**To:** design team
**Subject:** kick-off, remote-control walking dinosaur

We sell to large toy chains, who reopen our price every year. They want a battery-powered tyrannosaur that walks, blows mist, lays eggs and throws a picture on the floor. It is a cheap product. Cost outranks everything except safety, so bought items and minutes on the line both count. Plan for 100,000 a year.

**What it must do**
- Walk forwards on hard indoor floors at 40 mm/s or more, without falling over.
- Roar, shake its head and work its mouth while it walks.
- Blow a visible, cool mist from the mouth, from at least 7 ml of water.
- Lay at least two eggs per filling, one at a time.
- Throw a picture at least 60 mm across on the floor.
- Have arms that a child can pose.

**Limits**
- Shelf box: the toy is at most 510 mm long, 320 mm high and 160 mm wide.
- Mass with batteries, without water: 650 g at most.
- It runs at 4.5 V on AA cells and obeys our 2.4 GHz handset, which is a separate project.

**Rough use**
- A child leans on its back with 50 N, or pushes a foot backwards with 20 N.
- Holding a leg, the jaw or the egg outlet while it runs must not break the drive.

**Safety and care**
- For children of three and over, to the toy safety standards for that age.
- The battery compartment opens only with a tool, and its fastener stays with the cover.
- A child refills water and eggs without tools.
- One control on the toy cuts all power.

Processes, suppliers and the way each function works are open. Please come back with a layout, the sums behind it and a plain list of what is still weak.

The designer's answer:

**Walking without balancing**

A true walker stands on one foot at a time. Within 160 mm of width I can set the feet 84 mm apart, each 60 mm wide. The inner edge of a foot is then 12 mm from the centre line, so the body would have to shift at least that far at every step. That needs a second motion and falls over on a rug edge.

Instead both feet stay down. Each has a 15 mm roller that a pawl lets turn forwards only, and a small wheel under the tail is the third support. The legs swing in opposition. The foot moving rearwards locks and pushes the body on, while the other rolls ahead. The price is that the toy cannot reverse.

**Keeping the nose up**

The head reaches 200 mm ahead of the rollers. I put the three cells in the tail, where 69 g acts about 120 mm behind them. In the belly they would move the centre of mass 69 × 120 / 535 = 15 mm forwards. I estimate that it lies only 10 mm behind the rollers, so the toes would then drag. A 12 g steel slug near the tail tip completes the balance with a full tank.

**One motor for everything that moves**

Separate motors for legs, head and eggs would each need a gear train, a driver and leads. One size 130 motor does it all through a crankshaft. Four stages, 8:28, 10:30, 10:32 and 10:36, give 121:1. At 4.5 V the crank turns at 9,375 / 121 = 77 rpm free and about 68 rpm walking.

- **Available:** 0.525 N mm × 121 × 0.65 = 41 N mm at the crank.
- **Legs:** at the 650 g limit, with drag of a tenth of the weight, 0.64 N × 112 / 28.5 × 3 = 8 N mm.
- **Head:** about 75 g, 20 mm off the neck's axis, asks 0.75 × 20 × sin 19° = 5 N mm at the neck, and less at the crank, which turns further.
- **All together,** with jaw, egg gate and friction, I expect under 30 N mm, to be measured.

Each crank pin has a 3 mm throw and runs in a slot of the thigh 28.5 mm from the hip. The leg swings 6° each way, and the roller travels 24 mm.

PA6 and acetal alternate along the train, so no gear runs on its own material. Apart from the motor's pinion and the two on the crankshaft, the gears turn on 2 mm steel pins. The crankshaft is 3 mm hexagon steel, which drives its pressed-on parts without keys.

**When a child holds on**

The output gear drives through six V ridges under a 7.5 N spring. They hold 7.5 × 5.15 × tan(53° + 11°) = about 79 N mm, nearly twice what the motor gives at its best efficiency, and slip near 100. The egg pinion has its own ridges under the same spring and slips at about 21 N mm. The jaw is driven through a moulded leaf that yields to a finger.

A 20 N push on a foot puts 20 × 112 / 28.5 = 79 N on the crank pin. In mid-swing, with the full 3 mm of leverage, that is more than 200 N mm, so the gears turn or the clutch slips. At the ends of the swing the crank has no leverage and the pin takes it all: 79 × 3.0 / 6.8 = 35 MPa, against acetal's yield of about 65. But the pin's root is sharp in the model; it needs a fillet and a notch sum.

**Hips that close last**

The right thigh covers one of the torso's screws, so the legs must go on after the torso is shut. A screwed hip would show its head or need access from inside. I use an acetal plug instead. The leg is closed over its flange, and two barbs snap into the torso. With all 50 N on one foot, 13.5 mm outside the socket, the plug's blade sees 50 × 13.5 / (3.4 × 14² / 6) = 6 MPa.

**Head and jaw from one link**

An eccentric of 3.5 mm throw moves a link up through the hollow neck. Its sway rocks the head 19° each way. Its 7 mm stroke swings the jaw 30° about a pivot 13.5 mm from the driven peg. Two lugs stop a twisting hand at 22°.

**Cool mist**

Boiling 1 ml a minute takes 2,260 J / 60 s = 38 W, or 8 A from these cells, and makes a hot part in a child's reach. A perforated 16 mm piezo disc needs 1.5 W and stays cool. A cotton wick feeds it from a welded tank behind the throat. The disc is held by its rim alone in a silicone grommet. A red lamp lights the plume.

**Eggs one at a time**

Three eggs lie crosswise in a chute from a hatch in the back to a flap in the belly. A cam opens the flap once in six turns of the crank, about every 5 s. As the flap lets one egg go, a finger on it holds back the next. A spring closes it.

**Picture**

A white LED shines through a printed film and a lens of 9 mm focal length under the throat. From 192 mm up, a 3.6 mm image grows about twentyfold to 70 mm.

**How it is made**

At this volume nearly every shaped plastic piece is injection moulded. The body is ABS in left and right halves, with walls of 1.5 to 2 mm. This split lets bearings, posts and ribs be pulled straight from the mould. A soft vinyl skin over a frame would need both skin and frame. Shut-off faces inside lean 3°. Arms and filler plug are TPE, the eggs are blown PP, and the film is die-cut PET. Colour comes from the resin.

Motor, speaker, switch, disc, wick, LEDs, connectors, pins, clips and screws are bought. Two sizes of tapping screw, 37 in all, make every screwed joint except the battery door's.

**Leads and power**

The cells feed the main board behind the chest, with a 1.5 A resettable fuse, the receiver and the main switch. Every lead at the main board ends in a keyed plug. Six thin leads reach the head through the neck, in a slack bow clamped at both ends so that the head can turn.

**Assembly and service**

Legs, gearbox, tank, head and tail are built as units. Speaker, mist board, head, chute, flap and gearbox go into the left torso half from the right, then main board, hatch and tail. The right half closes over them. The legs snap on, then come arms, cells and door. Cells, water and eggs are the only service. The hip plugs lock for good, so a failed gearbox means a scrapped toy.

**Check against the brief**

- **Size:** met, 457 of 510 mm long, 281 of 320 mm high, 144 of 160 mm wide.
- **Mass:** 535 g by estimate; to be weighed.
- **Speed:** 24 mm steps less up to 2.6 mm of ratchet play and 1 mm from play at the crank pin, twice a turn, give about 45 mm/s; to be tested. So is stability, because 10 mm is a thin margin; a heavier tail slug would widen it.
- **Head, mouth and roar:** provided. The jaw's weight may bend its leaf by 2 to 3°; to be tested.
- **Water:** met, 8.7 × 23 × 46 mm or about 9 ml against 7, with some 0.5 ml below the wick's reach. The mist's look is to be tested.
- **Eggs:** three, one per opening; free running to be tested.
- **Picture:** met by calculation with the head straight, 70 mm. It sways with the head, and an arm held forwards can shade its edge at the ends of the sway; the width left then is to be worked out.
- **Arms:** met, 70° each way with the head still. While it shakes, the jaw may brush an arm raised high; to be tested.
- **50 N on the back:** the hip plug is lightly stressed, 6 of about 65 MPa. The whole path, tail joint included, is to be tested.
- **20 N on a foot:** the crank pin awaits its fillet and notch sum; the rest is to be tested.
- **Held parts:** two clutches and the leaf yield; slip torques to be tested.
- **Safety standards:** to be tested. The disc's 80 V peak to peak, about 28 V effective as a sine, exceeds the 24 V that toy rules allow inside, unless it cannot shock even in a broken toy; that must be shown, or the voltage lowered. The eggs are small parts, so the box needs the under-three warning.
- **Battery door:** met, one screw with a retaining washer, whose 1.7 mm bore holds back the 2.2 mm thread.
- **Refilling:** met for eggs, by a snap hatch. The water plug pulls out, but its 5.6 mm hole needs a dropper or spouted bottle, which isn't in the model yet.
- **Supply and handset:** three AA cells and a 2.4 GHz receiver; pairing to be tested.
- **Power off:** met, the chest button cuts everything.
- **Cost:** not costed. The piece count is high for a cheap toy. Moulds, bought items and line minutes must be priced before release.

design.py (build123d, millimetres) builds the pieces and their assembly, and ends with product, the parts list, where each made piece names the folder of its shop programs. Its other words: bodies: what moves as one, the first standing still; joins: how the copies of a body hold; joints: a tree, each at 0 in the pose drawn; after: joints that move first; holds_by: the pair that keeps a setting, or hand, or load; lifts_off: kept on by its weight, or free to be pulled out; flexible: thin and springy; stops: copies that meet at the end of a range; loops: pins that close a linkage; couples: gears, screws, belts and cables; followers: pushed along until they touch; rolls: how it runs on the floor; springs: their two ends; cables: drawn only; order: each copy with the way it comes from, and how far; show: about six seconds of the product at work; comes_out: pulls right out; along: threaded on before the wire is fixed; pushed: stays until it is moved on; limbs: a latch, tab or flap that bends as part of its piece; yearly: how many are made in a year; spec: the ratings, loads, sizes and flows of such a product; drives: what moves each axis. Part 1 of 4:

FILE: design.py
"""Remote-controlled walking tyrannosaur that blows mist, lays eggs and throws a picture on the floor.

x runs to the snout, z up, the animal's right side is -y. One motor swings the legs, rocks the head, works the jaw and opens the egg flap.
"""
import math
from bisect import bisect
from collections import namedtuple
from functools import cache
from itertools import accumulate

from build123d import *


def spot(at, reach, angle):
    """The point of the side view (x, z) that lies so far from another, at that angle above +x."""
    return at[0] + reach * math.cos(math.radians(angle)), at[1] + reach * math.sin(math.radians(angle))


def frame(at, angle=0.0, y=0.0):
    """A place at a point of the side view, whose x rises at that angle."""
    return Pos(at[0], y, at[1]) * Rot(0, -angle, 0)


def within(place, x, z):
    """A point (x, z) of that place, in the side view."""
    point = (place * Pos(x, 0, z)).position
    return point.X, point.Z


def seam(row):
    """The place at the middle of a row, with x square to it and pointing forward."""
    return frame(((row[0] + row[2]) / 2, (row[1] + row[3]) / 2), math.degrees(math.atan2(row[2] - row[0], row[1] - row[3])))


# ---------------------------------------------------------------- the sculpted skin
# A row is one section of a half body: its two ends on the parting (x, z, x, z), its half width, how far from the first
# end the widest line lies (0 to 1), the fullness on either side of that line (2: an ellipse), and the height of the crest.
# A fold is a swelling or a hollow along a line: (x, z, x, z, radius, height).
SCALE_PITCH = 3.2
SCALE_DEPTH = 0.35
CREST_WIDTH = 7
TORSO = [
    (-77, 120, -47, 60, 23, 0.52, 2.4, 2.3, 2),
    (-68, 134, -35, 65, 27, 0.49, 2.7, 2.4, 3),
    (-54, 151, -18, 70, 34, 0.45, 3.0, 2.6, 3),
    (-31, 172, 5, 77, 38, 0.40, 3.2, 2.7, 3),
    (-12, 189, 26, 91, 38, 0.46, 2.2, 2.6, 3),
    (6, 200, 45, 107, 36, 0.57, 1.9, 2.4, 3),
    (24, 211, 68, 128, 34, 0.62, 1.8, 2.2, 3),
    (42, 217, 90, 146, 33, 0.70, 1.9, 2.5, 3),
    (52, 223, 98, 163, 28, 0.65, 1.9, 2.3, 2),
    (58, 225, 100, 175, 22, 0.56, 2.0, 2.0, 1),
    (62, 226, 101, 179, 19, 0.50, 2.2, 2.2, 0),
    (70, 231, 104, 187, 18, 0.50, 2.3, 2.3, 0)]
TORSO_FOLDS = [
    (75, 168, 79, 173, 11, 3), (42, 203, 66, 184, 6, 4),  # shoulder and its blade
    (-26, 163, -6, 172, 8, 5.5), (14, 193, 24, 199, 7, -1.5),  # brow of the hip, small of the back
    (27, 184, 37, 162, 2.6, 1.4), (37, 162, 39, 134, 2.6, 1.6), (36, 188, 46, 166, 2.6, 1.5), (46, 166, 47, 138, 2.6, 1.7),  # ribs
    (45, 190, 54, 170, 2.6, 1.5), (54, 170, 55, 142, 2.6, 1.6), (54, 188, 60, 172, 2.4, 1.2), (17, 182, 28, 160, 2.6, 1.1)]
TAIL = [
    (-251, 28, -251, 25, 1, 0.50, 2.0, 2.0, 0),
    (-249, 29, -249, 23, 3, 0.50, 2.0, 2.0, 0),
    (-239, 27, -237, 15, 7, 0.48, 2.0, 2.0, 0),
    (-223, 24, -220, 6, 10, 0.47, 2.1, 2.0, 0),
    (-201, 28, -196, 3, 14, 0.48, 2.2, 2.2, 1),
    (-183, 35, -172, 5, 15, 0.50, 2.4, 2.4, 1),
    (-157, 51, -140, 13, 17, 0.50, 2.7, 2.4, 2),
    (-132, 68, -108, 25, 19, 0.52, 2.9, 2.5, 2),
    (-107, 86, -80, 39, 21, 0.53, 2.8, 2.5, 2),
    (-91, 105, -62, 52, 22, 0.53, 2.6, 2.4, 2),
    (-77.1, 120, -47.1, 60, 23, 0.52, 2.4, 2.3, 2)]
TAIL_FOLDS = [(-185, 20, -131, 46, 4, 0.7), (-131, 46, -84, 76, 5, 0.9)]
CURL_X, CURL_RADIUS = -198, 78  # behind this the tail curls to the right
HEAD = [
    (70.4, 231.3, 104.4, 187.3, 19, 0.50, 2.3, 2.3, 1),
    (73, 236, 108, 189, 21, 0.52, 2.1, 2.2, 2),
    (87, 256, 116, 192, 23, 0.49, 2.1, 2.2, 3),
    (101, 270, 127, 193, 25, 0.47, 2.0, 2.5, 4),
    (113, 279, 138, 193, 26, 0.45, 2.2, 3.4, 6),
    (130, 281, 149, 198, 26, 0.45, 3.4, 4.0, 8),
    (143, 276, 156, 210, 24, 0.48, 4.8, 4.2, 2),
    (152, 274, 157, 224, 21, 0.55, 4.4, 4.0, 1),
    (159, 273, 161, 231, 18, 0.62, 3.0, 3.6, 3),
    (168, 275, 169, 233, 17, 0.70, 2.3, 3.6, 4),
    (184, 276, 184, 234, 17, 0.70, 2.3, 3.6, 4),
    (196, 270, 196, 236, 14, 0.70, 2.3, 3.4, 3),
    (203, 261, 203, 238, 9, 0.64, 2.2, 2.8, 0),
    (206, 251, 206, 243, 1.5, 0.50, 2.0, 2.0, 0)]
HEAD_FOLDS = [
    (132, 247, 149, 245, 6, 3.0),  # cheek bone
    (141, 271, 150, 271, 3.5, 3.5),  # brow
    (138, 259, 139, 261, 3.5, -1.2), (150, 259, 155, 260, 4.5, -2.0), (170, 253, 180, 251, 4.5, -1.2), (200, 258, 201, 254, 3.1, -1.0),  # temple, eye socket, side of the snout, nostril
    (163, 265, 188, 265, 2.4, 1.2), (164, 241, 196, 243, 2.6, 1.0),  # ridge of the snout, lip
    (152, 263, 157, 265.5, 1.4, 1.2), (157, 265.5, 163, 261, 1.4, 1.2), (152, 257, 157, 254.5, 1.4, 1.0), (157, 254.5, 163, 259, 1.4, 1.0),  # eyelids
    (143, 268, 144, 252, 2.4, 1.3), (191, 266, 197, 262, 2, 1.4), (195, 262, 196.5, 253, 1.8, 1.2),  # ridge behind the eye, rim of the nostril
    (106, 212, 122, 240, 2.6, 1.5), (98, 221, 105, 203, 2.4, 1.0), (109, 207, 113, 199, 2.4, 1.0), (96, 250, 118, 262, 3, 1.2)]  # neck
JAW = [
    (120, 235, 111.5, 205, 25.6, 0.42, 6.0, 4.0, 0),
    (128, 239, 117, 196.5, 27, 0.40, 6.0, 3.0, 0),
    (140, 237, 130.5, 188.5, 28, 0.35, 6.0, 2.4, 0),
    (153, 227, 142, 183, 27, 0.29, 5.0, 2.1, 0),
    (162, 209, 152, 177, 20, 0.30, 4.0, 2.1, 0),
    (173, 198, 162, 172, 15, 0.33, 4.0, 2.2, 0),
    (185, 188, 171, 169, 13, 0.39, 3.6, 2.6, 0),
    (190, 182, 178, 169, 9, 0.45, 3.0, 2.4, 0),
    (190, 177, 185, 172, 1.5, 0.50, 2.0, 2.0, 0)]
JAW_FOLDS = [(133, 206, 161, 182, 3.5, 0.8), (120, 212, 125, 231, 2.4, 0.8), (125, 231, 139, 231, 2.4, 0.8), (139, 231, 148, 222, 2.4, 0.8)]  # jaw bone, rim of the cheek
LEG = [  # from the top of the thigh to the ankle, front end first, with the leg in the middle of its swing
    (2, 157.7, -8, 157.7, 1, 0.50, 2.0, 2.0, 0),
    (12, 155, -18, 155, 4, 0.50, 2.0, 2.0, 0),
    (23, 148, -29, 148, 7, 0.50, 2.0, 2.0, 0),
    (31, 137, -37, 137, 11, 0.50, 2.0, 2.0, 0),
    (35, 120, -41, 120, 14, 0.50, 1.9, 2.1, 0),
    (31, 104, -37, 104, 14, 0.50, 2.0, 2.2, 0),
    (29, 90, -28, 92, 12, 0.50, 2.1, 2.1, 0),
    (34, 76, -19, 83, 12, 0.45, 2.1, 2.1, 0),
    (26, 65, -21, 75, 13, 0.52, 2.0, 2.1, 0),
    (9, 56, -25, 63, 12, 0.56, 2.0, 2.2, 0),
    (-3, 47, -30, 49, 11.5, 0.48, 2.2, 2.1, 0),
    (-4, 40, -27.5, 41, 12.5, 0.50, 2.4, 2.4, 0),
    (-2, 34, -29, 34, 14.5, 0.50, 2.6, 2.6, 0)]
LEG_INSIDE = [(2, 4), (9, 6), (11, 8), (11, 9), (11, 9), (11, 8), (11, 5), (9, 3), (12, 2.4), (11, 2.2), (7, 2.2), (7.5, 2.4), (9, 2.6)]  # half width and fullness of the inner half, row by row
LEG_FOLDS = [
    (-25, 136, -15, 104, 5, 1.2), (-5, 144, 5, 102, 5, 1.2), (15, 136, 20, 100, 4, 1.4), (25, 78, 23, 74, 6, 1.5),  # thigh muscles, knee
    (-16, 88, 8, 80, 3.1, -1.0), (-12, 72, -4, 66, 6, 1.5), (9, 62, -7, 52, 2.4, 1.2), (-10, 50, -10, 38, 2.4, 1.2), (-17, 56, -18, 38, 2.2, -0.6), (-24, 62, -25, 38, 2.4, 0.8),
    (-25.5, 53, -24, 45, 2.8, 2.2), (-14, 56, -14, 38, 1.8, 1.3)]  # knob and tendon of the hock
LEG_INSIDE_FOLDS = [(-25.5, 54, -24, 44, 3.4, 5.5)]  # the dewclaw
ARM = [
    (66, 167, 64, 164, 1, 0.5, 2.0, 2.0, 0), (72, 170, 63, 157, 3.4, 0.5, 2.4, 2.4, 0), (81, 167, 68, 149, 4.2, 0.5, 2.4, 2.4, 0), (85, 158, 76, 145, 4, 0.5, 2.0, 2.0, 0),
    (92, 152, 83, 137, 4.2, 0.5, 2.0, 2.0, 0), (95, 147, 90, 131, 3.8, 0.5, 2.0, 2.0, 0), (99, 148, 100, 134, 4, 0.5, 2.0, 2.0, 0), (107, 151, 108, 141, 3.4, 0.5, 2.0, 2.0, 0),
    (113, 155, 114, 144, 3.6, 0.5, 2.2, 2.2, 0), (119, 154, 120, 142, 4, 0.5, 2.6, 2.6, 0), (122, 150, 122, 146, 1.5, 0.5, 2.0, 2.0, 0)]
FINGERS = [  # x, y, z and radius along each claw
    [(116, 0.6, 146, 2.2), (123, 2.8, 144, 2.5), (128, 4, 139, 2.1), (127, 4, 133, 1.6), (123, 3.6, 129, 0.6)],
    [(116, -0.6, 151, 2.2), (123, -2.8, 152.5, 2.4), (130, -4, 151, 2.0), (134, -4, 146, 1.5), (134, -3.6, 140, 0.6)]]
# The foot lies with x forward from its roller, y up from its sole and z across.
HEEL = [(-42, 3.5, -42, -3.5, 3, 0.5, 2.4, 2.4, 0), (-40.6, 7.5, -40.6, -7.5, 11, 0.5, 2.4, 2.4, 0), (-37, 11, -37, -11, 24, 0.5, 2.6, 2.6, 0), (-31, 13.5, -31, -13.5, 36, 0.5, 2.6, 2.6, 0),
        (-20, 16.5, -20, -16.5, 41, 0.5, 2.1, 2.1, 0), (-10, 18.5, -10, -18.5, 31.5, 0.5, 2.0, 2.0, 0), (0, 19.5, 0, -19.5, 18, 0.5, 2.4, 2.4, 0), (14, 20, 14, -20, 13, 0.5, 3.0, 3.0, 0), (19, 18, 19, -18, 8, 0.5, 3.0, 3.0, 0)]
MIDDLE_TOE = [(-16, 4, -16, -4, 26, 0.5, 2.6, 2.6, 0), (-8, 6.5, -8, -6.5, 29, 0.5, 2.6, 2.6, 0), (3, 7.5, 3, -7.5, 24.5, 0.5, 2.6, 2.6, 0), (16, 8.2, 16, -8.2, 23.5, 0.5, 2.7, 2.7, 0), (27, 8.4, 27, -8.4, 25, 0.5, 2.7, 2.7, 0),
              (31, 7.8, 31, -7.8, 23.5, 0.5, 2.7, 2.7, 0), (32, 5.6, 32, -5.6, 19.5, 0.5, 2.6, 2.6, 0), (38, 4.8, 38, -4.8, 16, 0.5, 2.4, 2.4, 0), (42, 3.4, 42, -3.4, 10, 0.5, 2.2, 2.2, 0), (44, 1.8, 44, -1.8, 2.5, 0.5, 2.0, 2.0, 0)]
SIDE_TOE = [(-26, 9, -25, 2, 20, 0.5, 2.6, 2.6, 0), (-19, 14, -16, 1, 26, 0.5, 2.6, 2.6, 0), (-10, 19, -5, 3, 24.5, 0.6, 2.4, 2.8, 0), (3, 24.5, 8, 7, 22, 0.5, 2.8, 2.8, 0), (15, 29, 20, 13, 24, 0.5, 2.8, 2.8, 0),
            (19.5, 30, 24, 15.5, 23, 0.5, 2.7, 2.7, 0), (21.2, 28.4, 24.4, 18, 19.5, 0.5, 2.6, 2.6, 0), (27, 28.4, 29.4, 20, 16, 0.5, 2.4, 2.4, 0), (31, 27.6, 32.6, 22, 10, 0.5, 2.2, 2.2, 0), (33.2, 26.8, 34, 23.6, 2.5, 0.5, 2.0, 2.0, 0)]
SCUTE_DEPTH = 0.9
# The tongue lies with x along the jaw, y up from it and z across.
TONGUE = [(-7, 10.6, -7, -10.6, 14, 0.5, 4.0, 4.0, 0), (-2, 10.8, -2, -10.8, 13, 0.5, 3.4, 3.4, 0), (10, 9.4, 10, -9.4, 9.5, 0.5, 3.0, 3.0, 0), (19, 7.2, 19, -7.2, 6.5, 0.5, 2.8, 2.8, 0),
          (26, 5, 26, -5, 5.5, 0.5, 2.6, 2.6, 0), (29.5, 1.5, 29.5, -1.5, 1.5, 0.5, 2.0, 2.0, 0)]
TONGUE_FOLDS = [(-7, 0, 15, 0, 3.2, -1.6), (24, 0, 25, 0, 3, 1.4)]  # its groove, and the bulb at its tip
# The filler plug lies with x forward from its stem, y up from the crown and z across.
PLUG = [(-11, 2.5, -11, -2.5, 7.4, 0.5, 1.5, 1.5, 0), (-7, 6.8, -7, -6.8, 7.6, 0.5, 1.4, 1.4, 0), (-1, 8.3, -1, -8.3, 6.2, 0.5, 1.4, 1.4, 0), (7, 7, 7, -7, 3.8, 0.5, 1.7, 1.7, 0), (13, 3.5, 13, -3.5, 1.8, 0.5, 2.0, 2.0, 0)]

# ---------------------------------------------------------------- mouldings and screws
WALL, HEAD_WALL, JAW_WALL, LEG_WALL, FOOT_WALL = 1.9, 1.7, 1.5, 2.0, 1.5
DRAFT, RIB, REACH, SKIRT, LEAD_IN = 0.6, 1.1, 45, 2.5, 0.4
SHUT_DRAFT = 3  # of a hidden window or end face, along which the halves of a mould shut on each other
VESTIGE = 0.5  # what a trimmed gate may stand proud; a flat or a pocket makes room for it
COVE, RIB_COVE = 0.5, 0.4  # inside corners: between walls, as a share of the wall, and at the root of a rib
LIP, LIP_HIGH, LIP_PLAY = 0.8, 1.0, 0.1  # the stepped lip that lines two halves up
Screw = namedtuple("Screw", "d length head high pilot clear post well floor")
LARGE = Screw(2.6, 8, 4.9, 2.16, 2.1, 2.9, 4.8, 5.4, 2.0)  # pan-head tapping screws for plastics
SMALL = Screw(2.2, 6.5, 4.2, 1.83, 1.75, 2.5, 4.4, 4.7, 1.5)
CAPTIVE, CAPTIVE_NECK, SMALL_PITCH = SMALL._replace(length=11, post=6, floor=6.2), 1.6, 0.8  # the door's screw has a plain neck above its thread
WELL_WALL = 1.1
WASHER_D, WASHER_BORE, WASHER_T = 9, 3.2, 0.8  # ISO 7093 M3
PIN_D, PIN_TIGHT, PIN_HOLE, PIN_RUN = 2, 1.97, 2.05, 2.12  # ISO 2338 pins: their pressed and their loose seats, and the bores that run on them

# ---------------------------------------------------------------- torso
TORSO_SCREWS = [(-64, 118), (-22, 167), (55, 203), (13, 91), (56, 130), (89, 175)]
COLLAR_SCREWS = [(66, 217), (94, 187)]
NECK, TAIL_ROOT = seam(TORSO[-1]), seam(TORSO[0])
SPIGOT_BORE, SPIGOT_R, SPIGOT_FLANGE, SPIGOT_NECK, SPIGOT_END, SPIGOT_PLAY = 10.8, 12.4, 14, 2.4, 4, 0.2
NECK_TURN, NECK_STOP, NECK_LUG, NECK_LUG_X = 19, 22, (5, 18), (-5, -2.5)  # two lugs on the flange stop a twisting hand; they bear 6 N m
NECK_FLAT, NECK_NOTCH, NECK_WAIST, NECK_CHANNEL = 9.8, 2.4, (-2.1, 0.1), (5.6, 12.6)  # the link's fin rocks the head by a notch in the plane of the greased bearing
TAIL_KEY, TAIL_KEY_D = 19, 3.6  # keeps the tail from turning
HIP, HIP_FLAT, HIP_RECESS_R = (-3, 120), 28.5, 39
HIP_RECESS = [(*HIP, HIP_RECESS_R), (8, 70, 33)]
HIP_BORE, HIP_BOSS, HIP_BOSS_END, HIP_KEY, HIP_RIBS = 14.1, 17.8, 18, (2.4, 8.2, 25.5), (90, 150, 210, 270, 330)  # the ribbed socket of a hip plug
JOURNAL_D, JOURNAL_PLAY, HIP_FLANGE, HIP_PILOT = 17, 0.2, (21.5, 1.8), (10, 43, 46)  # a leg turns on the plug's journal and its pilot, behind its flange
HIP_TIP, HIP_BARB, HIP_BLADE, HIP_FINGER = 14.4, 0.8, 3.4, 4.4  # the blade takes the leg's leverage; two fingers with square barbs lock the plug in for good
SHOULDER, SHOULDER_FLAT, ARM_PEG_D, ARM_GRIP, ARM_BARB_D, ARM_Y = (74, 159), 29, 6, 0.4, 7.4, 33
SHOULDER_RECESS = [(*SHOULDER, 12.6), (72, 128, 9), (112, 146, 24)]
LEFT_ARM_RAISED, ARM_RANGE = 22, (-70, 70)
SPEAKER_AT, SPEAKER_D, SPEAKER_SEAT, SPEAKER_GRILLE, SPEAKER_SLOTS = (32, 169), 28, 23, 10.5, (-8, -4, 0, 4, 8)  # in the left flank
BUTTON = frame((46, 107.8), 41.5)  # z points into the chest
BUTTON_D, BUTTON_OUT, BUTTON_FLANGE, BUTTON_TRAVEL = 6.6, 3, 2.7, 2.5
SPEAKER_H, SPEAKER_RIM, SPEAKER_GASKET, SPEAKER_TRAY, SPEAKER_FLOOR, SPEAKER_CUP = 5, 2, 0.6, 2.6, 22, 13.5
SWITCH_W, SWITCH_H, SWITCH_OUT, SWITCH_STEM, SWITCH_PINS = 8.5, 8.2, 12.5, 3.3, (2.5, 5)  # 8.5 mm latching switch
BOARD_T, MAIN_DEPTH, MAIN_FROM, MAIN_TO, MAIN_HALF, MAIN_WING = 1.6, 15, -11, 15, 23, (29, 20)  # main board behind the button, with a wing for the sockets
PH_PITCH, PH_END, PH_WIDE, PH_HIGH, PH_MATED, PH_PIN, PH_HOLE = 2, 1.95, 4.5, 6, 8, 0.5, 0.8  # JST PH plugs and sockets
MAIN_SOCKETS = {"cells": (18, 14.5, 2), "motor": (18, 7, 2), "speaker": (18, -0.5, 2), "lamps": (25.5, 11.5, 3), "mist": (25.5, 1, 4)}  # x, y, ways
MIST_FEED, MIST_SOCKET = (-10, 0, 4), (10, -5.5, 2)
MIST_AT, MIST_ANGLE, MIST_Y, MIST_LONG, MIST_WIDE, MIST_HOLES = (65, 163), 45, 17, 36, 20, (-14.5, 14.5)
NECK_CLAMPS, CLAMP_NOTCH, LEAD_CLIPS = ((-22, -12.5), (14, -13)), (2.1, 3.1), [(12, 110, 25), (-2, 146, 0)]  # the halves clamp the head's leads on both sides of the neck; clips on the gearbox (x, z, angle) hold the others

# ---------------------------------------------------------------- hatch, flap and chute
HATCH = frame((-51.5, 153.5), 47)  # z points out of the back
HATCH_R, HATCH_SWEEP, HATCH_TONGUE, HATCH_TAB, HATCH_HINGE, HATCH_EDGE, HATCH_OPENS = 16.25, 0.25, 4.2, 24, (22, -6.8), 26.2, 73
FLAP = frame((-15.5, 70.6), 16.5)  # z points into the belly
FLAP_R, FLAP_TONGUE, FLAP_TAB, FLAP_HINGE, FLAP_EDGE = 16, 6.6, 25, (23, 4), 25.8
HINGE_D, HINGE_LONG, LID_GAP, HATCH_LEDGE, FLAP_LEDGE, HATCH_NOTCH = 3.2, 2.6, 0.55, (-21.4, -8.3), (-25, 3.75), 4
CATCH_T, CATCH_W, CATCH_Z, CATCH_BARB, CATCH_ROOT, CATCH_BENDS = 1.1, 6, (-4, -16.5), 0.75, -7.2, 6  # it keeps the hatch shut, and lets go at about 4 N
FLAP_OPENS, FLAP_PAD_ANGLE, FLAP_FINGER, FLAP_PEG, FLAP_PEG_Y = 47, 146.5, (9, 11.6, 21), (20.2, 12), 9
CHUTE = frame((-18, 76), 112)  # x points up the chute
CHUTE_WIDE, CHUTE_DEEP, CHUTE_FROM, CHUTE_TO, CHUTE_SLANT, CHUTE_WALL, CHUTE_PEGS = 28, 21.2, 6.5, 72, (-12, 25), 1.7, (36, 3.5)
EGG_D, EGG_LONG, EGG_WALL, EGG_VENT, EGG_AT, EGG_ROLLS = 20, 27, 1.0, 2, 6.6, 56  # small parts: the toy is for three years and over

# ---------------------------------------------------------------- drive
MODULE, SHIFT, BACKLASH = 0.5, 0.3, 0.08
MOTOR_TEETH, CROWN_TEETH, PINION_TEETH, SECOND_TEETH, THIRD_TEETH, OUTPUT_TEETH = 8, 28, 10, 30, 32, 36  # 121 to 1
EGG_TEETH, IDLER_TEETH, IDLER_PINION_TEETH, CAM_TEETH = 16, 48, 24, 48  # one egg in six strides
CRANK_ANGLE, CRANK_REACH, THROW = 30, 28.5, 3
SWING = math.degrees(math.atan2(THROW, CRANK_REACH))
THIRD_ANGLE, TRAIN_ANGLE, MOTOR_ANGLE, IDLER_ANGLE, CAM_ANGLE = 100, 120, 30, 225, 228.6
CRANK = spot(HIP, CRANK_REACH, CRANK_ANGLE)
THIRD = spot(CRANK, MODULE * (PINION_TEETH + OUTPUT_TEETH) / 2, THIRD_ANGLE)
SECOND = spot(THIRD, MODULE * (PINION_TEETH + THIRD_TEETH) / 2, TRAIN_ANGLE)
CROWN = spot(SECOND, MODULE * (PINION_TEETH + SECOND_TEETH) / 2, TRAIN_ANGLE)
IDLER = spot(CRANK, MODULE * (EGG_TEETH + IDLER_TEETH) / 2, IDLER_ANGLE)
CAM = spot(IDLER, MODULE * (IDLER_PINION_TEETH + CAM_TEETH) / 2, CAM_ANGLE)
GEAR_AXES = [CROWN, SECOND, THIRD, IDLER, CAM]
MOTOR_D, MOTOR_FLATS, MOTOR_LONG, MOTOR_CAP, MOTOR_TABS, MOTOR_BOSS, MOTOR_BOSS_H, MOTOR_TAIL, MOTOR_SHAFT = 20.1, 15.1, 25, 5, 3, 6.1, 1.6, (10, 2.3), 9.4  # size 130 (FA-130)
MOTOR_BACK, MOTOR_LEADS, MOTOR_PINION, CROWN_RADII, CROWN_TOP = 12, -21.3, (3, 7), (6.8, 7.7), 1.3
MOTOR = frame(spot(CROWN, -MOTOR_BACK, MOTOR_ANGLE), MOTOR_ANGLE)
CASE_Y, CASE_FLOOR, CASE_WALL, CUP_FLOOR, CUP_D, PIN_BOSS = 3, -12.2, 1.6, -20.4, 15.4, (4.6, -17, 5.6)
CASE_COVE, CASE_EDGE, PIN_SLOT = COVE * CASE_WALL, 1.2, 0.4  # the lid's seats for the pins are slots, so much longer than wide
BOSS_RAMP = 30  # the lid's pin bosses are cones, so that the eye of the neck link slides over them
CASE_SCREWS = [(-8, 132), (15, 104), (1, 175)]
CASE_EARS, CASE_DOWELS, DOWEL_D, DOWEL_LONG = [(15, 178), (24.2, 108.5)], [(-15, 127), (6, 142)], 2.4, 4
EAR_D, EAR_ROOT, EAR_ANGLES = 7, (9, 8), (240, 160)
CASE = [(*CASE_SCREWS[1], 1.2), (*CRANK, 10.2), (*THIRD, 9.2), (*CROWN, 8.8), (*CASE_SCREWS[2], 1.2), (*within(MOTOR, -28.4, 9.4), 1.6), (*CAM, 13.1)]
GATE_ROOM, END_PLAY, PAD_D, PAD_AT = 0.7, 0.2, 2, (4.2, -30)  # the gate's vestige on a hub stays clear of the lid, whose pads keep each wheel down by its face
HUB_D, HUB_ENDS, GEAR_PIN, SHAFT_PLAY = 3.8, (-12.15, CASE_Y - GATE_ROOM), (-15.4, 20), 0.12
CROWN_Y, CROWN_PINION_Y, SECOND_Y, SECOND_PINION_Y = (-0.9, 0.3), (-4.1, -0.9), (-3.9, -1.4), (-7.2, -3.9)
THIRD_Y, THIRD_PINION_Y, OUTPUT_Y = (-6.9, -4.4), (-11.1, -6.9), (-11.2, -8.2)
EGG_PINION_Y, IDLER_Y, IDLER_PINION_Y, CAM_WHEEL_Y, CAM_Y = (-0.5, 2.4), (0, HUB_ENDS[1]), (-3.2, 0), (-2.9, -0.5), (-6.5, -2.9)
CAM_BASE, CAM_LIFT, CAM_RISE, CAM_TOP = 5, 6, 110, 20
PUSHER_W, PUSHER_Y, PUSHER_LUG, NOSE_Z = 3, (-6.3, -3.3), 1.6, 88
SPRING_PEG, PEG_D = (8, 107), 2.2
Spring = namedtuple("Spring", "wire outer coils free fitted ends")
FLAP_SPRING = Spring(0.35, 3.6, 22, 13.5, math.dist(SPRING_PEG, within(FLAP, *FLAP_PEG)) - PEG_D, "hooks")
SHAFT_AF, SHAFT_HALF, PRESS, SHAFT_CHAMFER, RING_D, RING_AT = 3, 27, 0.08, 0.4, 2.7, (2, 4)  # the cranks are pressed over two rings at each end
CLIP_GROOVE, CLIP_D, CLIP_T, GROOVE_W = 2.3, 6, 0.6, 0.65  # DIN 6799 2.3
CLUTCH_D, CLUTCH_Y, CLUTCH_HUB, CLUTCH_SLEEVE = 14, (-15.5, -12.7, OUTPUT_Y[0]), 5.3, (5, 2)
Ridges = namedtuple("Ridges", "y inner outer wide high count")
CLUTCH_RIDGES, EGG_RIDGES = Ridges(CLUTCH_Y[2], 3.6, 6.7, 1.65, 1.1, 6), Ridges(EGG_PINION_Y[1], 2.1, 3.2, 2.4, 0.7, 3)  # the egg train slips at 21 N mm, four times its load: 9 N on the cam's teeth
CRANK_Y, CRANK_SHANK, CRANK_DISC, CRANK_PLAY, CRANK_PIN = (19.6, 22.2, 28.6, 33.6), 7, 10.4, 0.4, 4.1
CLUTCH_SPRING = Spring(0.55, 5.1, 5, 11.5, EGG_PINION_Y[0] - OUTPUT_Y[1], "closed")  # 7.5 N: it holds 80 N mm, three times the running load, and slips over at 100
BUSH_D, BUSH_CHAMFER, ECCENTRIC_D, ECCENTRIC_COLLAR, ECCENTRIC_THROW, ECCENTRIC_Y, LINK_Y = 6.8, 0.3, 19, 14, 3.5, (4.75, 5.8, 9.2), (6, 8)
CLIP_Y = (CLUTCH_Y[0], ECCENTRIC_Y[0])  # the two clips take the spring's thrust
LEAF_ROOT, LEAF_T = 16, (3, 1.7)  # the link works the jaw through a leaf of 0.4 N/mm, which gives before a finger is pinched
LINK_KNEE, LINK_GUIDE, GUIDE_D, LINK_REST, LINK_WIDE = -58, -46.5, 5, (30, 151), (11, 14, 5.6)  # its width at the eye, at the guide and in the neck
FIN_X, FIN_T, FIN_TOP = (-4, 9), 1.8, 11.6  # the fin pushes 8.9 or more from the neck's axis; the bearing's friction circle is 4.1 even when dry

# ---------------------------------------------------------------- tail
TAIL_SCREWS, TIP_SCREW, DOOR_SCREW = [(-78, 107), (-58, 64)], (-193, 19), (-139, 24)
DOOR = [(-78.7, 90.3, 0.5), (-128, 60.5, 0.5), (-166, 35.5, 0.5), (-184.5, 21.8, 0.5), (-170, -8, 0.5), (-46.5, 26, 0.5)]
DOOR_Y, DOOR_TAB, DOOR_TAB_Y = 8, (-69.5, 73), (17.2, 18.5)
RETAINER_D, RETAINER_BORE, RETAINER_T, RETAINER_Y, RETAINER_GRIP = 4.5, 1.7, 0.4, 4.6, 0.09  # a washer that is pressed into the door closes round the screw's neck, and keeps it there
WHEEL_AT, WHEEL_D, WHEEL_W, WHEEL_AXLE = (-190, 7), 14, 5, 10
WEIGHT_AT, WEIGHT_D, WEIGHT_LONG = (-206, 15), 11, 16  # with a full tank it keeps the centre of mass 10 behind the rollers
CELL_D, CELL_LONG = 14.3, 50.3  # IEC R6 (AA)
TRAY = frame((-171, 24), 31)  # x runs along the cells
TRAY_WALL, TRAY_FLOOR, TRAY_RIM, TRAY_ROW, CONTACT_ROOM = 1.4, 7.4, -6, -14.9, 2.6
TRAY_LONG = 2 * CELL_LONG + 2 * CONTACT_ROOM
TRAY_SHORT = TRAY_LONG - CELL_LONG - 2 * CONTACT_ROOM
TRAY_EARS, TRAY_CRADLES, DOOR_RIBS = [(40, -13), (TRAY_LONG + 6.5, -7.5)], (12, 40, 66, 94), (30, 78)
CONTACT_T, CONTACT_W, CONTACT_R, CONTACT_PLATE, CONTACT_HOOK, CONTACT_FACE = 0.2, 7.5, 0.5, 10, 1.3, 0.12
CONTACT_LEG = TRAY_FLOOR + TRAY_WALL - TRAY_RIM
CELL_SPRING = Spring(0.5, 5.1, 4, 9, 2 * (CONTACT_ROOM - CONTACT_FACE), "closed")  # 6.6 N, and still 3 N on two of the shortest cells

# ---------------------------------------------------------------- head and jaw
HEAD_SCREWS, JAW_SCREW = [(125, 262), (188, 257)], (166, 184)
EYE, EYE_R = (157, 15.4, 260), 3.8
JAW_AT, JAW_FLAT, JAW_CLEAR, JAW_RECESS_R, JAW_PLAY, JAW_TRAVEL = (135, 215), 22.5, 23, 25.6, 0.65, 30
KNUCKLE = [(11, JAW_FLAT), (16, 19), (20, 13.5), (22.4, 8.5)]  # radius and half width of the throat that the jaw wraps
JAW_PEG_D, JAW_SLOT, JAW_HEEL, JAW_STOP = 5, 7, (25, -5.25), 1.5  # prised open, the heels of both cheeks butt on the head before the peg meets the end of its slot
JAW_PEG_R = ECCENTRIC_THROW / math.sin(math.radians(JAW_TRAVEL / 2))
NECK_ANGLE = math.degrees(math.atan2(NECK.x_axis.direction.Z, NECK.x_axis.direction.X))
JAW_PEG_ANGLE = NECK_ANGLE + 90 - JAW_TRAVEL / 2
JAW_PEG = spot(JAW_AT, JAW_PEG_R, JAW_PEG_ANGLE)
CROWN_Z, PLUG_X, FILLER_X = 272, (133.8, 158), 145
FILLER_D, FILLER_NECK, PLUG_SQUEEZE, PLUG_VENT = 5.6, 8.2, 0.25, 1
PALATE, GUM = frame((161, 236.6), 5.6), frame((160, 206), -43)
MOUTH_HALF, MOUTH_Z = 14, (204, 235)
UPPER_TEETH = dict(line=[(1, 13.3), (12, 13.6), (23, 13), (31, 11), (37, 7), (39.5, 0)], count=20, high=5.6, hook=38.5)
LOWER_TEETH = dict(line=[(2, 13.6), (10, 11.8), (19, 9.6), (27, 8), (32, 5), (33.5, 0)], count=18, high=5.2, hook=32.5)
TOOTH_D, TOOTH_STRIP, HOOK_W, HOOK_T, TONGUE_HOOK = 3.3, 1.0, 4, 2, 4
NOZZLE = frame((150, 227))  # at the tank's mouth
TANK_DEEP, TANK_W, TANK_Z, TANK_WALL, THROAT_Z = 10, 26, (-6, 42.5), 1.3, -18.5  # holds 9 ml
WELD_RIDGE, WELD_FLANGE = (0.9, 0.2, 0.4), -13.6  # the energy director (root, tip, height) runs round below the seat, where the horn reaches; it is drawn before it melts
DISC_D, DISC_T, SEAL_D, SEAL_BORE, SEAL_T, SEAT_D, WICK_D, WICK_LONG = 16, 0.6, 18.6, 14.4, 1.5, 22.2, 5, 7  # 16 mm mist disc
LEAD_NOTCH = (2.4, 1)  # the disc's leads are potted in a covered channel, which ends inside the head, above the water's way
SEAL_SQUEEZE, NOZZLE_D, NOZZLE_T, SPOUT_D, SPOUT_WALL, SPOUT_LONG, SPOUT_BORE = 0.3, 20, 2.1, 8, 1, 3.2, 5.4  # the nozzle stops on a shoulder of the seat, at 20% squeeze of both lips
DISC_BACK = TANK_WALL + SEAL_T - SEAL_SQUEEZE
NOZZLE_BACK = DISC_BACK + DISC_T + SEAL_T - SEAL_SQUEEZE
SEAT_HIGH, SPOUT_FROM = NOZZLE_BACK + NOZZLE_T, NOZZLE_BACK + LEAD_NOTCH[1]
LAMP, LAMP_D, TROUGH_R = frame((162.2, 241), -35), 3, 4.3  # the red lamp looks down through the palate into the jet, which passes along a trough of the tongue when the jaw is shut
WICK_SPRING = Spring(0.25, 4.2, 4, 7.5, TANK_DEEP - TANK_WALL + DISC_BACK - WICK_LONG, "closed")
PROJECTOR = frame((120, 192))
PROJECTOR_D, PROJECTOR_STEPS, LENS_D, LENS_R, LENS_Z, FILM_D, FILM_T = (7.8, 9.6, 7.4), (4.5, 14, 19.4), 5.8, 4.4, 2.8, 4.8, 0.2
PROJECTOR_FLATS = 8
FILM_Z = LENS_Z + 7.9  # in focus on the floor

# ---------------------------------------------------------------- legs and feet
LEG_Y, LEG_FLAT, FOOT_Y = 39, 9.7, 42
HIP_FLANGE_Y = LEG_Y - LEG_FLAT + LEG_WALL + 0.1
LEG_SCREWS = [(-19, 50), (16, 71), (-22, 96)]
ROLLER_D, ROLLER_W, ROLLER_RIBS, ROLLER_UP, ROLLER_AXLE = 15, 10, 18, 1, 24
FOOT_AHEAD, ANKLE_HIGH = 8, 28
FOOT_DROP = (HIP[1] - ROLLER_D / 2 - FOOT_AHEAD * math.sin(math.radians(SWING))) / math.cos(math.radians(SWING))
FOOT = frame((HIP[0] + FOOT_AHEAD, HIP[1] - FOOT_DROP - ROLLER_UP))
ARCH_X, ARCH_Z, ARCH_T, ARCH_PEG, ARCH_HIGH, ARCH_BAR, ARCH_HALF = -21, 4.2, 3, 4.2, 6, 3.2, 5.5  # the foot hangs on two flat-topped pegs of the leg
LEG_GATE_X, LEG_GATE_D = ARCH_X + 9, 2.8  # the legs are gated on the ankle
SOLE_T, SOLE_BOSS, SOLE_SCREWS, HOUSING_R, HOUSING_END = 1.6, 4.4, [(-22, 0), (12, -15.5), (12, 15.5)], 4.6, 14.5
RIB_DEPTH, PAWL_AT, PAWL_W, PAWL_PIN, PAWL_TIP = 1.25, (-12.5, 9.5), 4, 2.2, 101


# ---------------------------------------------------------------- sculpting
def clamp(value, low=0.0, high=1.0):
    return min(max(value, low), high)


def eased(rows, step, multiple=2):
    """Rows at even steps, on curves that pass through the given ones and never overshoot them."""
    gaps = [math.hypot((math.dist(a[:2], b[:2]) + math.dist(a[2:4], b[2:4])) / 2, 0.7 * (b[4] - a[4])) for a, b in zip(rows, rows[1:])]
    rates = [[(v - u) / h for u, v in zip(a, b)] for a, b, h in zip(rows, rows[1:], gaps)]
    slopes = [rates[0], *([2 * p * q / (p + q) if p * q > 0 else 0 for p, q in zip(a, b)] for a, b in zip(rates, rates[1:])), rates[-1]]
    run, count, out = [0, *accumulate(gaps)], max(round(sum(gaps) / step / multiple), 3) * multiple, []
    for i in range(count + 1):
        k = min(bisect(run, s := run[-1] * i / count), len(gaps)) - 1
        t, h = (s - run[k]) / gaps[k], gaps[k]
        out.append([(1 + 2 * t) * (1 - t) ** 2 * a + t * (1 - t) ** 2 * h * p + t * t * (3 - 2 * t) * b + t * t * (t - 1) * h * q
                    for a, b, p, q in zip(rows[k], rows[k + 1], slopes[k], slopes[k + 1])])
    return out


def inset(rows, wall):
    """The rows of the room that a wall leaves inside a body. A low crest stays solid."""
    fine, out = eased(rows, 0.4), []
    widest = [(r[0] + (r[2] - r[0]) * r[5], r[1] + (r[3] - r[1]) * r[5]) for r in fine]
    across = [Vector(r[2] - r[0], r[3] - r[1]).normalized() for r in fine]
    run = [0, *accumulate(abs(u.X * (b[1] - a[1]) - u.Y * (b[0] - a[0])) for a, b, u in zip(widest, widest[1:], across))]
    for i in range(401):
        k = bisect(run, s := wall + (run[-1] - 2 * wall) * i / 400) - 1
        r = [a + (b - a) * (s - run[k]) / (run[k + 1] - run[k]) for a, b in zip(fine[k], fine[k + 1])]
        a, b, u = fine[max(k - 5, 0)], fine[min(k + 6, len(fine) - 1)], Vector(r[2] - r[0], r[3] - r[1]).normalized()
        top, bottom = (wall / max(abs(u.cross(Vector(b[j] - a[j], b[j + 1] - a[j + 1]).normalized()).Z), 0.3) for j in (0, 2))
        top, length = top + min(r[8], 3), math.dist(r[:2], r[2:4])
        width = min(q[4] - math.sqrt(wall ** 2 - (t - s) ** 2) for q, t in zip(fine, run) if abs(t - s) < wall)
        if width > 1 and length - top - bottom > 3:
            middle = clamp((r[5] * length - top) / (length - top - bottom), 0.2, 0.8)
            out.append((r[0] + u.X * top, r[1] + u.Y * top, r[2] - u.X * bottom, r[3] - u.Y * bottom, width, middle, r[6], r[7], max(r[8] - 4, 0)))
    return [*out[:-2:3], out[-1]]


def contour(row, count):
    """Points at even steps round a row's section: (distance from its first end, half width). It leaves the parting with 3 degrees of draft."""
    length, (width, middle, full_a, full_b, crest) = math.dist(row[:2], row[2:4]), row[4:9]
    fine = []
    for k in range(-60, 61):
        full, reach = (full_a, middle * length - crest) if k < 0 else (full_b, (1 - middle) * length)
        turn = math.pi / 2 * k / 60
        size = (abs(math.sin(turn)) ** full + abs(math.cos(turn)) ** full) ** (-1 / full)
        y, s = width * size * math.cos(turn), size * math.sin(turn)
        fine.append((middle * length + s * (reach - min(0.055 * y, reach / 2)) - (k < 0) * crest * clamp(1 - y / min(CREST_WIDTH + crest / 2, width)) ** 1.5, y))
    run, out = [0, *accumulate(math.dist(a, b) for a, b in zip(fine, fine[1:]))], []
    for j in range(count + 1):
        i = min(bisect(run, s := run[-1] * j / count), len(fine) - 1)
        t = (s - run[i - 1]) / (run[i] - run[i - 1])
        out.append(tuple(a + (b - a) * t for a, b in zip(fine[i - 1], fine[i])))
    return out


def swell(folds, x, z):
    """How far the folds lift the skin at (x, z); where two narrow ridges meet, the higher one counts, while broad folds and hollows add up."""
    broad, narrow = 0, [0]
    for x0, z0, x1, z1, radius, height in folds:
        t = clamp(((x - x0) * (x1 - x0) + (z - z0) * (z1 - z0)) / ((x1 - x0) ** 2 + (z1 - z0) ** 2))
        lift = height * math.exp(-(math.dist((x, z), (x0 + t * (x1 - x0), z0 + t * (z1 - z0))) / radius) ** 2)
        if radius > 3 or height < 0:
            broad += lift
        else:
            narrow.append(lift)
    return broad + max(narrow)


def net(rows, folds, pitch, scales=None, rings=None):
    """The control points of a left half body, row by row, with a skirt past the parting.
    scales(x, y, z) is the depth of the grooves that run both ways between the scales; rings(x, y, z) that of grooves which only go round."""
    grooved, out = bool(scales or rings), []
    rows = eased(rows, pitch / 4, 4) if grooved else eased(rows, pitch)
    girths = sorted(0.65 * math.dist(r[:2], r[2:4]) + 1.2 * r[4] for r in rows)
    count = max(round(girths[len(rows) * 2 // 3] / pitch), 4) * 3 if scales else max(round(girths[len(rows) * 2 // 3] / pitch), 12)
    for i, r in enumerate(rows):
        if grooved and i % 4 == 0 and 0 < i < len(rows) - 1:  # the flat top of a scale needs no row
            continue
        u, line, points = Vector(r[2] - r[0], r[3] - r[1]).normalized(), contour(r, count), []
        lean = Vector(0, 0)
        if i in (0, len(rows) - 1):  # the end faces have draft
            other, lean = rows[1 if i == 0 else -2], Vector(-u.Y, u.X)
            lean *= math.copysign(0.012, lean.dot(Vector(other[0] + other[2] - r[0] - r[2], other[1] + other[3] - r[1] - r[3])))
        fineness = clamp(math.dist(line[0], line[1]) / pitch * 6 - 0.6)
        for j, (s, y) in enumerate(line):
            a, b, x, z = line[max(j - 1, 0)], line[min(j + 1, count)], r[0] + u.X * s, r[1] + u.Y * s
            ns, ny = (a[1] - b[1]) / math.dist(a, b), (b[0] - a[0]) / math.dist(a, b)
            depth = scales(x, y, z) * clamp(r[4] / 5) if scales else 0
            if i % 4 == 2:  # a groove; it notches the crest
                sunk = depth * (1 + 2.5 * clamp(r[8] / 3) * clamp(1 - y / 6) * (j < count / 2)) + (rings(x, y, z) if rings else 0)
            else:
                sunk = 1.3 * depth * fineness * (j % 3 == 0) * clamp((ny - 0.35) / 0.25) * clamp(y / 4 - 0.8)
            s, y = s - sunk * ns, y - sunk * ny * clamp(y / 3) + swell(folds, x, z) * clamp(y / 6)
            points.append((r[0] + u.X * s + lean.X * y, y, r[1] + u.Y * s + lean.Y * y))
        skirts = [(p[0] + way * u.X * 0.2 - lean.X * SKIRT, -SKIRT, p[2] + way * u.Y * 0.2 - lean.Y * SKIRT) for p, way in ((points[0], -1), (points[-1], 1))]
        out.append([skirts[0], *points, skirts[1]])
    return out


def curl(x):
    """Where the tail's parting lies at x."""
    return math.sqrt(CURL_RADIUS ** 2 - min(x - CURL_X, 0) ** 2) - CURL_RADIUS


def section(points, parts):
    """The smooth curve of these control points, in so many edges, closed by a line."""
    cuts = [round(len(points) * k / parts) for k in range(parts + 1)]
    joint = lambda i: [tuple((p + q) / 2 for p, q in zip(points[i - 1], points[i]))] if 0 < i < len(points) else []
    runs = [joint(a) + points[a:b] + joint(b) for a, b in zip(cuts, cuts[1:])]
    return Wire([*(Edge.make_bspline(run, [0, 0, *range(len(run) - 1), *[len(run) - 2] * 2], 2) for run in runs), Edge.make_line(points[-1], points[0])])


def lofted(points, bend=0, ruled=False):
    """The solid through a net's sections; bend is 1 or -1 where the parting follows the tail's curl. The tip's section stays flat."""
    if bend:
        points = [[(x, y + bend * curl(row[0][0] if row is points[0] else x), z) for x, y, z in row] for row in points]
    return Solid.make_loft([section(row, max(len(row) // 24, 1) if ruled else 1) for row in points], ruled)


def beyond(bend=0):
    """All that lies past the parting of a left half."""
    if not bend:
        return Solid.make_box(700, 60, 500, Plane((-350, -60, -100)))
    start, middle, tip = ((x, bend * curl(x), -100) for x in (CURL_X, CURL_X - 30, CURL_X - 66))
    corners = [tip, (tip[0], -70, -100), (100, -70, -100), (100, 0, -100), start]
    return Solid.extrude(Face(Wire([Edge.make_three_point_arc(start, middle, tip), *(Edge.make_line(a, b) for a, b in zip(corners, corners[1:]))])), (0, 0, 400))


def all_over(x, y, z):
    return SCALE_DEPTH


def skin(rows, folds=(), scales=all_over, rings=None, bend=0, pitch=SCALE_PITCH):
    """A left half body with its folds and scales."""
    return lofted(net(rows, folds, pitch, scales, rings), bend, bool(scales or rings)).cut(beyond(bend)).solid()


def room(rows, wall, folds=(), bend=0, step=3.5):
    """The room inside a left half body. It follows the broad folds and runs past the parting."""
    return lofted(net(inset(rows, wall), [f for f in folds if f[4] > 3 or f[5] < 0], step), bend)


def coved(space, r):
    """A room with a fillet where it meets its end walls; a tip has none."""
    ends = [face for face in space.faces().filter_by(GeomType.PLANE) if len(face.edges()) == 2 and face.area > 100]
    return space.fillet(r, [face.edges().sort_by(SortBy.LENGTH)[-1] for face in ends])

def rim(rows, wall, y0, y1):
    """A slab from y0 to y1 with the outline of that room on the parting."""
    lines = eased(inset(rows, wall), 3.5)
    first, second = (Edge.make_spline([(r[i], y0, r[i + 1]) for r in lines]) for i in (0, 2))
    return Solid.extrude(Face(Wire([first, second, Edge.make_line(first @ 0, second @ 0), Edge.make_line(first @ 1, second @ 1)])), (0, y1 - y0, 0))


# ---------------------------------------------------------------- drafted features, drawn in the side view (x, z) and pulled along y
def side(y):
    """The side view's plane at y; its normal points to -y."""
    return Plane.XZ.offset(-y)


def belt(circles, y, grow=0.0):
    """The outline that a belt takes round circles (x, z, radius), anticlockwise; a negative radius is an inside corner."""
    circles = [(x, z, r + grow) for x, z, r in circles]
    pairs = list(zip(circles, circles[1:] + circles[:1]))
    ways = [math.atan2(b[1] - a[1], b[0] - a[0]) + math.asin((a[2] - b[2]) / math.dist(a[:2], b[:2])) for a, b in pairs]
    on = lambda c, way: (c[0] + c[2] * math.sin(way), y, c[1] - c[2] * math.cos(way))
    edges = []
    for (a, b), way, onward in zip(pairs, ways, ways[1:] + ways[:1]):
        turn = (onward - way) % math.tau - math.tau * (b[2] < 0)
        edges += [Edge.make_line(on(a, way), on(b, way)), Edge.make_three_point_arc(on(b, way), on(b, way + turn / 2), on(b, onward))]
    return Wire(edges)


def block(circles, y0, y1, draft=DRAFT, grow=0.0):
    """That outline, grown by an offset, from y0 to y1; it widens toward y1 by the draft."""
    if not draft:
        return Solid.extrude(Face(belt(circles, y0, grow)), (0, y1 - y0, 0))
    return Solid.make_loft([belt(circles, y0, grow), belt(circles, y1, grow + abs(y1 - y0) * math.tan(math.radians(draft)))], ruled=True)


def upright(circles, z0, z1, draft=DRAFT, grow=0.0):
    """The same for an outline (x, y, radius) that is pulled along z."""
    return Rot(-90, 0, 0) * block(circles, -z0, -z1, draft, grow)


def lengthwise(circles, x0, x1, draft=DRAFT, grow=0.0):
    """The same for an outline (y, z, radius) that is pulled along x."""
    return Rot(0, 0, 90) * block(circles, -x0, -x1, draft, grow)


def rounded(body, r, floor):
    """A body whose edges on that plane are rounded."""
    return body.fillet(r, [edge for edge in body.edges() if all(abs(floor.to_local_coords(edge @ t).Z) < 1e-4 for t in (0, 0.5, 1))])


def leaning(origin, way, up=1, draft=SHUT_DRAFT):
    """The plane of an end face that looks that way (x, z), and leans back as it rises from the parting."""
    return Plane(origin, z_dir=(way[0], up * math.tan(math.radians(draft)), way[1]))


def rooted(body, r, floor):
    """A rib, boss or hood with a fillet round its root. It stands on that plane, along the normal."""
    whole = body.fuse(Solid.make_box(600, 600, 1, Plane(floor.location * Pos(-300, -300, -1))))
    return whole.fillet(r, [edge for face in whole.faces().filter_by(floor) for root in face.inner_wires() for edge in root.edges()]).split(floor).solid()


def oblong(x0, x1, z0, z1, r=0.3):
    return [(x0 + r, z0 + r, r), (x1 - r, z0 + r, r), (x1 - r, z1 - r, r), (x0 + r, z1 - r, r)]


def rib(a, b, y0, y1, thick=RIB, draft=DRAFT):
    return block([(*a, thick / 2), (*b, thick / 2)], y0, y1, draft)


def post(at, d, y0, y1, draft=DRAFT):
    """A round post that is d across at y0."""
    plane, high = Plane((at[0], y0, at[1]), x_dir=(0.6, 0, 0.8), z_dir=(0, y1 - y0, 0)), abs(y1 - y0)
    return Solid.make_cone(d / 2, d / 2 + high * math.tan(math.radians(draft)), high, plane) if draft else Solid.make_cylinder(d / 2, high, plane)


def hole(at, d, y0, y1):
    return post(at, d, y0, y1, 0)


def rod(d, x0, x1, z=0.0):
    """A cylinder along x that lies on the parting."""
    return Solid.make_cylinder(d / 2, x1 - x0, Plane((x0, 0, z), x_dir=(0, -1, 0), z_dir=(1, 0, 0)))


def turned(profile, axis=Axis.Y):
    """A solid of revolution through the points (radius, length)."""
    points = [{"X": (s, 0, r), "Y": (0, s, r), "Z": (0, r, s)}["XYZ"[tuple(axis.direction).index(1)]] for r, s in profile]
    return Solid.revolve(Face(Wire.make_polygon(points)), 360, axis)


def socket(at, d, mouth, floor, lead=LEAD_IN):
    """A straight hole with a lead-in at its mouth."""
    inward = math.copysign(1, floor - mouth)
    return frame(at) * turned([(0, mouth - inward * 0.2), (d / 2 + lead + 0.2, mouth - inward * 0.2), (d / 2, mouth + inward * lead), (d / 2, floor), (0, floor)])


def peg(at, d, y0, y1, lead=LEAD_IN):
    """A straight pin from y0 up to y1, with a lead-in at both ends."""
    return frame(at) * turned([(0, y0), (d / 2 - lead, y0), (d / 2, y0 + 1.5 * lead), (d / 2, y1 - 1.5 * lead), (d / 2 - lead, y1), (0, y1)])


def spokes(at, inner, outer, y0, y1, angles=HIP_RIBS):
    return [rib(spot(at, inner, angle), spot(at, outer, angle), y0, y1) for angle in angles]


def pilot_hole(at, screw, y, way=1):
    """The tapered hole in which a tapping screw forms its thread, from y."""
    return post(at, screw.pilot + 0.08, y - way * 0.2, y + way * 8 * screw.pilot, -DRAFT)


def screw_post(at, screw, y=0.0):
    """A post that ends at y, with its pilot hole."""
    return post(at, screw.post, y, y + REACH).cut(pilot_hole(at, screw, y))


def bore(y0, y1):
    """The bore of a wheel that runs on a pin."""
    return hole((0, 0), PIN_RUN, y0, y1)


def screw_boss(at, screw):
    """The boss round a screw's well."""
    return post(at, screw.well + 2 * WELL_WALL, 0, REACH)


def screw_hole(at, screw):
    return hole(at, screw.clear, -1, screw.floor + 0.3)


def screw_well(at, screw):
    return post(at, screw.well, screw.floor, REACH + 5)


def spigot(place):
    """Half of the flanged tube by which head and tail are held in the torso; it points along -x of the place."""
    steps = [(1.2, 0), (1.2, SPIGOT_R), (-SPIGOT_NECK, SPIGOT_R), (-SPIGOT_NECK, SPIGOT_FLANGE), (-SPIGOT_END, SPIGOT_FLANGE), (-SPIGOT_END, 0)]
    return place * Solid.revolve(Face(Wire.make_polygon([(x, 0, -r) for x, r in steps])), 180, Axis.X).split(leaning((-SPIGOT_END - 0.01, 0, 0), (-1, 0), draft=DRAFT + 0.1), Keep.BOTTOM)


# ---------------------------------------------------------------- half shells
# Each half is drawn as a left half: its outside, less its inside and its openings. The right halves take the screws; the left ones have the posts and the lip.
Half = namedtuple("Half", "outside inside openings origin level bend", defaults=(Location(), 0, 0))


def parted(body, level=0, bend=0):
    """A half body's faces on the parting, and its other faces."""
    groups = ([], [])
    for face in body.faces():
        middle = face.position_at(0.5, 0.5)
        groups[abs(middle.Y - level - (bend and bend * curl(middle.X))) > 1e-4].append(face)
    return groups


def sewn(body, other, level=0, bend=0):
    """A half body with another, which stands on its parting face (a lip) or is sunk into it (a room)."""
    (whole, faces), (taken, more) = (parted(solid, level, bend) for solid in (body, other))
    return Solid(Shell([*faces, *more, *Sketch(whole).cut(*taken).faces()]))


def hollowed(half):
    return sewn(half.outside, half.inside.cut(Pos(0, half.level, 0) * beyond(half.bend)), half.level, half.bend)


def doubled(body):
    """A half body and its mirror image, as one."""
    faces = parted(body)[1]
    return Solid(Shell([*faces, *(face.mirror(Plane.XZ) for face in faces)]))


def half_shell(half, flipped=False):
    with BuildPart() as shell:
        with Locations(half.origin.inverse()):
            add(hollowed(half) if half.inside else half.outside)
            add(half.openings, mode=Mode.SUBTRACT)
        if flipped:
            mirror(about=Plane.XZ, mode=Mode.REPLACE)
    return shell.part


def lip(rows, wall, male, cuts=None, bend=0):
    """The slab that the room turns into the lip of one half, or the rebate for it in the other."""
    depth, (low, high) = wall - LIP - LIP_PLAY * (not male), (-LIP_HIGH, 0) if male else (-1.4, LIP_HIGH + 0.15)
    if bend:
        return rim(rows, depth, -30, 30).intersect(Pos(0, high, 0) * beyond(bend)).solid().cut(Pos(0, low, 0) * beyond(bend))
    return rim(rows, depth, low, high).cut(*cuts(depth)) if cuts else rim(rows, depth, low, high)


def keyhole(place, r, tongue, front, rear, z0, z1, grow=0.0):
    """The outline of hatch and flap: a disc with a tongue at each end, from z0 to z1 of the place."""
    with BuildPart() as prism:
        with BuildSketch(Plane.XY.offset(z0)):
            Circle(r + grow)
            with Locations(((front - rear - grow) / 2, 0)):
                RectangleRounded(front + rear + grow, 2 * (tongue + grow), 0.8)
        extrude(amount=z1 - z0)
    return place * prism.part


def hatch_outline(z0, z1):
    return keyhole(HATCH, HATCH_R, HATCH_TONGUE, HATCH_HINGE[0] - 1.5, HATCH_TAB, z0, z1)


def flap_outline(z0, z1):
    return keyhole(FLAP, FLAP_R, FLAP_TONGUE, FLAP_HINGE[0] - 0.5, FLAP_TAB, z0, z1)


def torso_scales(x, y, z):
    """The collar is smooth."""
    along = (x - NECK.position.X) * math.cos(math.radians(NECK_ANGLE)) + (z - NECK.position.Z) * math.sin(math.radians(NECK_ANGLE))
    return SCALE_DEPTH * clamp((-10 - along) / 3)


@cache
def torso_skin():
    return skin(TORSO, TORSO_FOLDS, torso_scales)


@cache
def torso_room(wall=WALL):
    return room(TORSO, wall, TORSO_FOLDS, step=3)


def torso_screws():
    return [(at, LARGE) for at in TORSO_SCREWS] + [(at, SMALL) for at in COLLAR_SCREWS]


def chute_pegs():
    return [within(CHUTE, CHUTE_PEGS[0], way * CHUTE_PEGS[1]) for way in (-1, 1)]


def mist_posts():
    return [spot(MIST_AT, x, MIST_ANGLE) for x in MIST_HOLES]


def hatch_keeper():
    """The rib that hangs behind the hatch's tab; the barb of the catch lies under its round edge."""
    x = -HATCH_TAB - CATCH_T - 1.05
    return HATCH * rib((x - 5, -7), (x, CATCH_Z[1] + 0.2), 0, REACH, 1.4)


def neck_stops():
    """The blocks above and below, on which the head's lugs land flat."""
    (half, reach), stops = NECK_LUG, []
    low, high = (r * math.cos(math.radians(NECK_STOP)) - half * math.sin(math.radians(NECK_STOP)) for r in (SPIGOT_FLANGE + 0.4, reach))
    for way in (-1, 1):
        lug = Rot(-way * NECK_STOP, 0, 0) * block(oblong(-9, 2, -30, 30), -20, half, 0)
        stops.append(NECK * block(oblong(NECK_LUG_X[0], -1.4, *sorted((way * low, way * high))), 0, REACH).cut(lug))
    return stops


def lead_clamp(at, left):
    """A rib across the head's leads; the left half's has the notch."""
    (x, z), (wide, deep) = at, CLAMP_NOTCH
    wall = rib((x, z - wide / 2 - 1), (x, z + wide / 2 + 1), 0, REACH, 1.4)
    return NECK * (wall.cut(block(oblong(x - 2, x + 2, z - wide / 2, z + wide / 2), deep, -1)) if left else wall)


def hip_socket(grow=0.0, below=0.0):
    """The bore and the keyway that take a hip plug."""
    wide, reach, end = HIP_KEY
    return [post(HIP, HIP_BORE + 2 * grow, HIP_BOSS_END + 0.6 - below, HIP_FLAT + 1), frame(HIP) * block(oblong(-wide / 2 - 0.1, wide / 2 + 0.1, 0, reach + 0.1), end - 0.3 - below, HIP_FLAT + 1, grow=grow)]
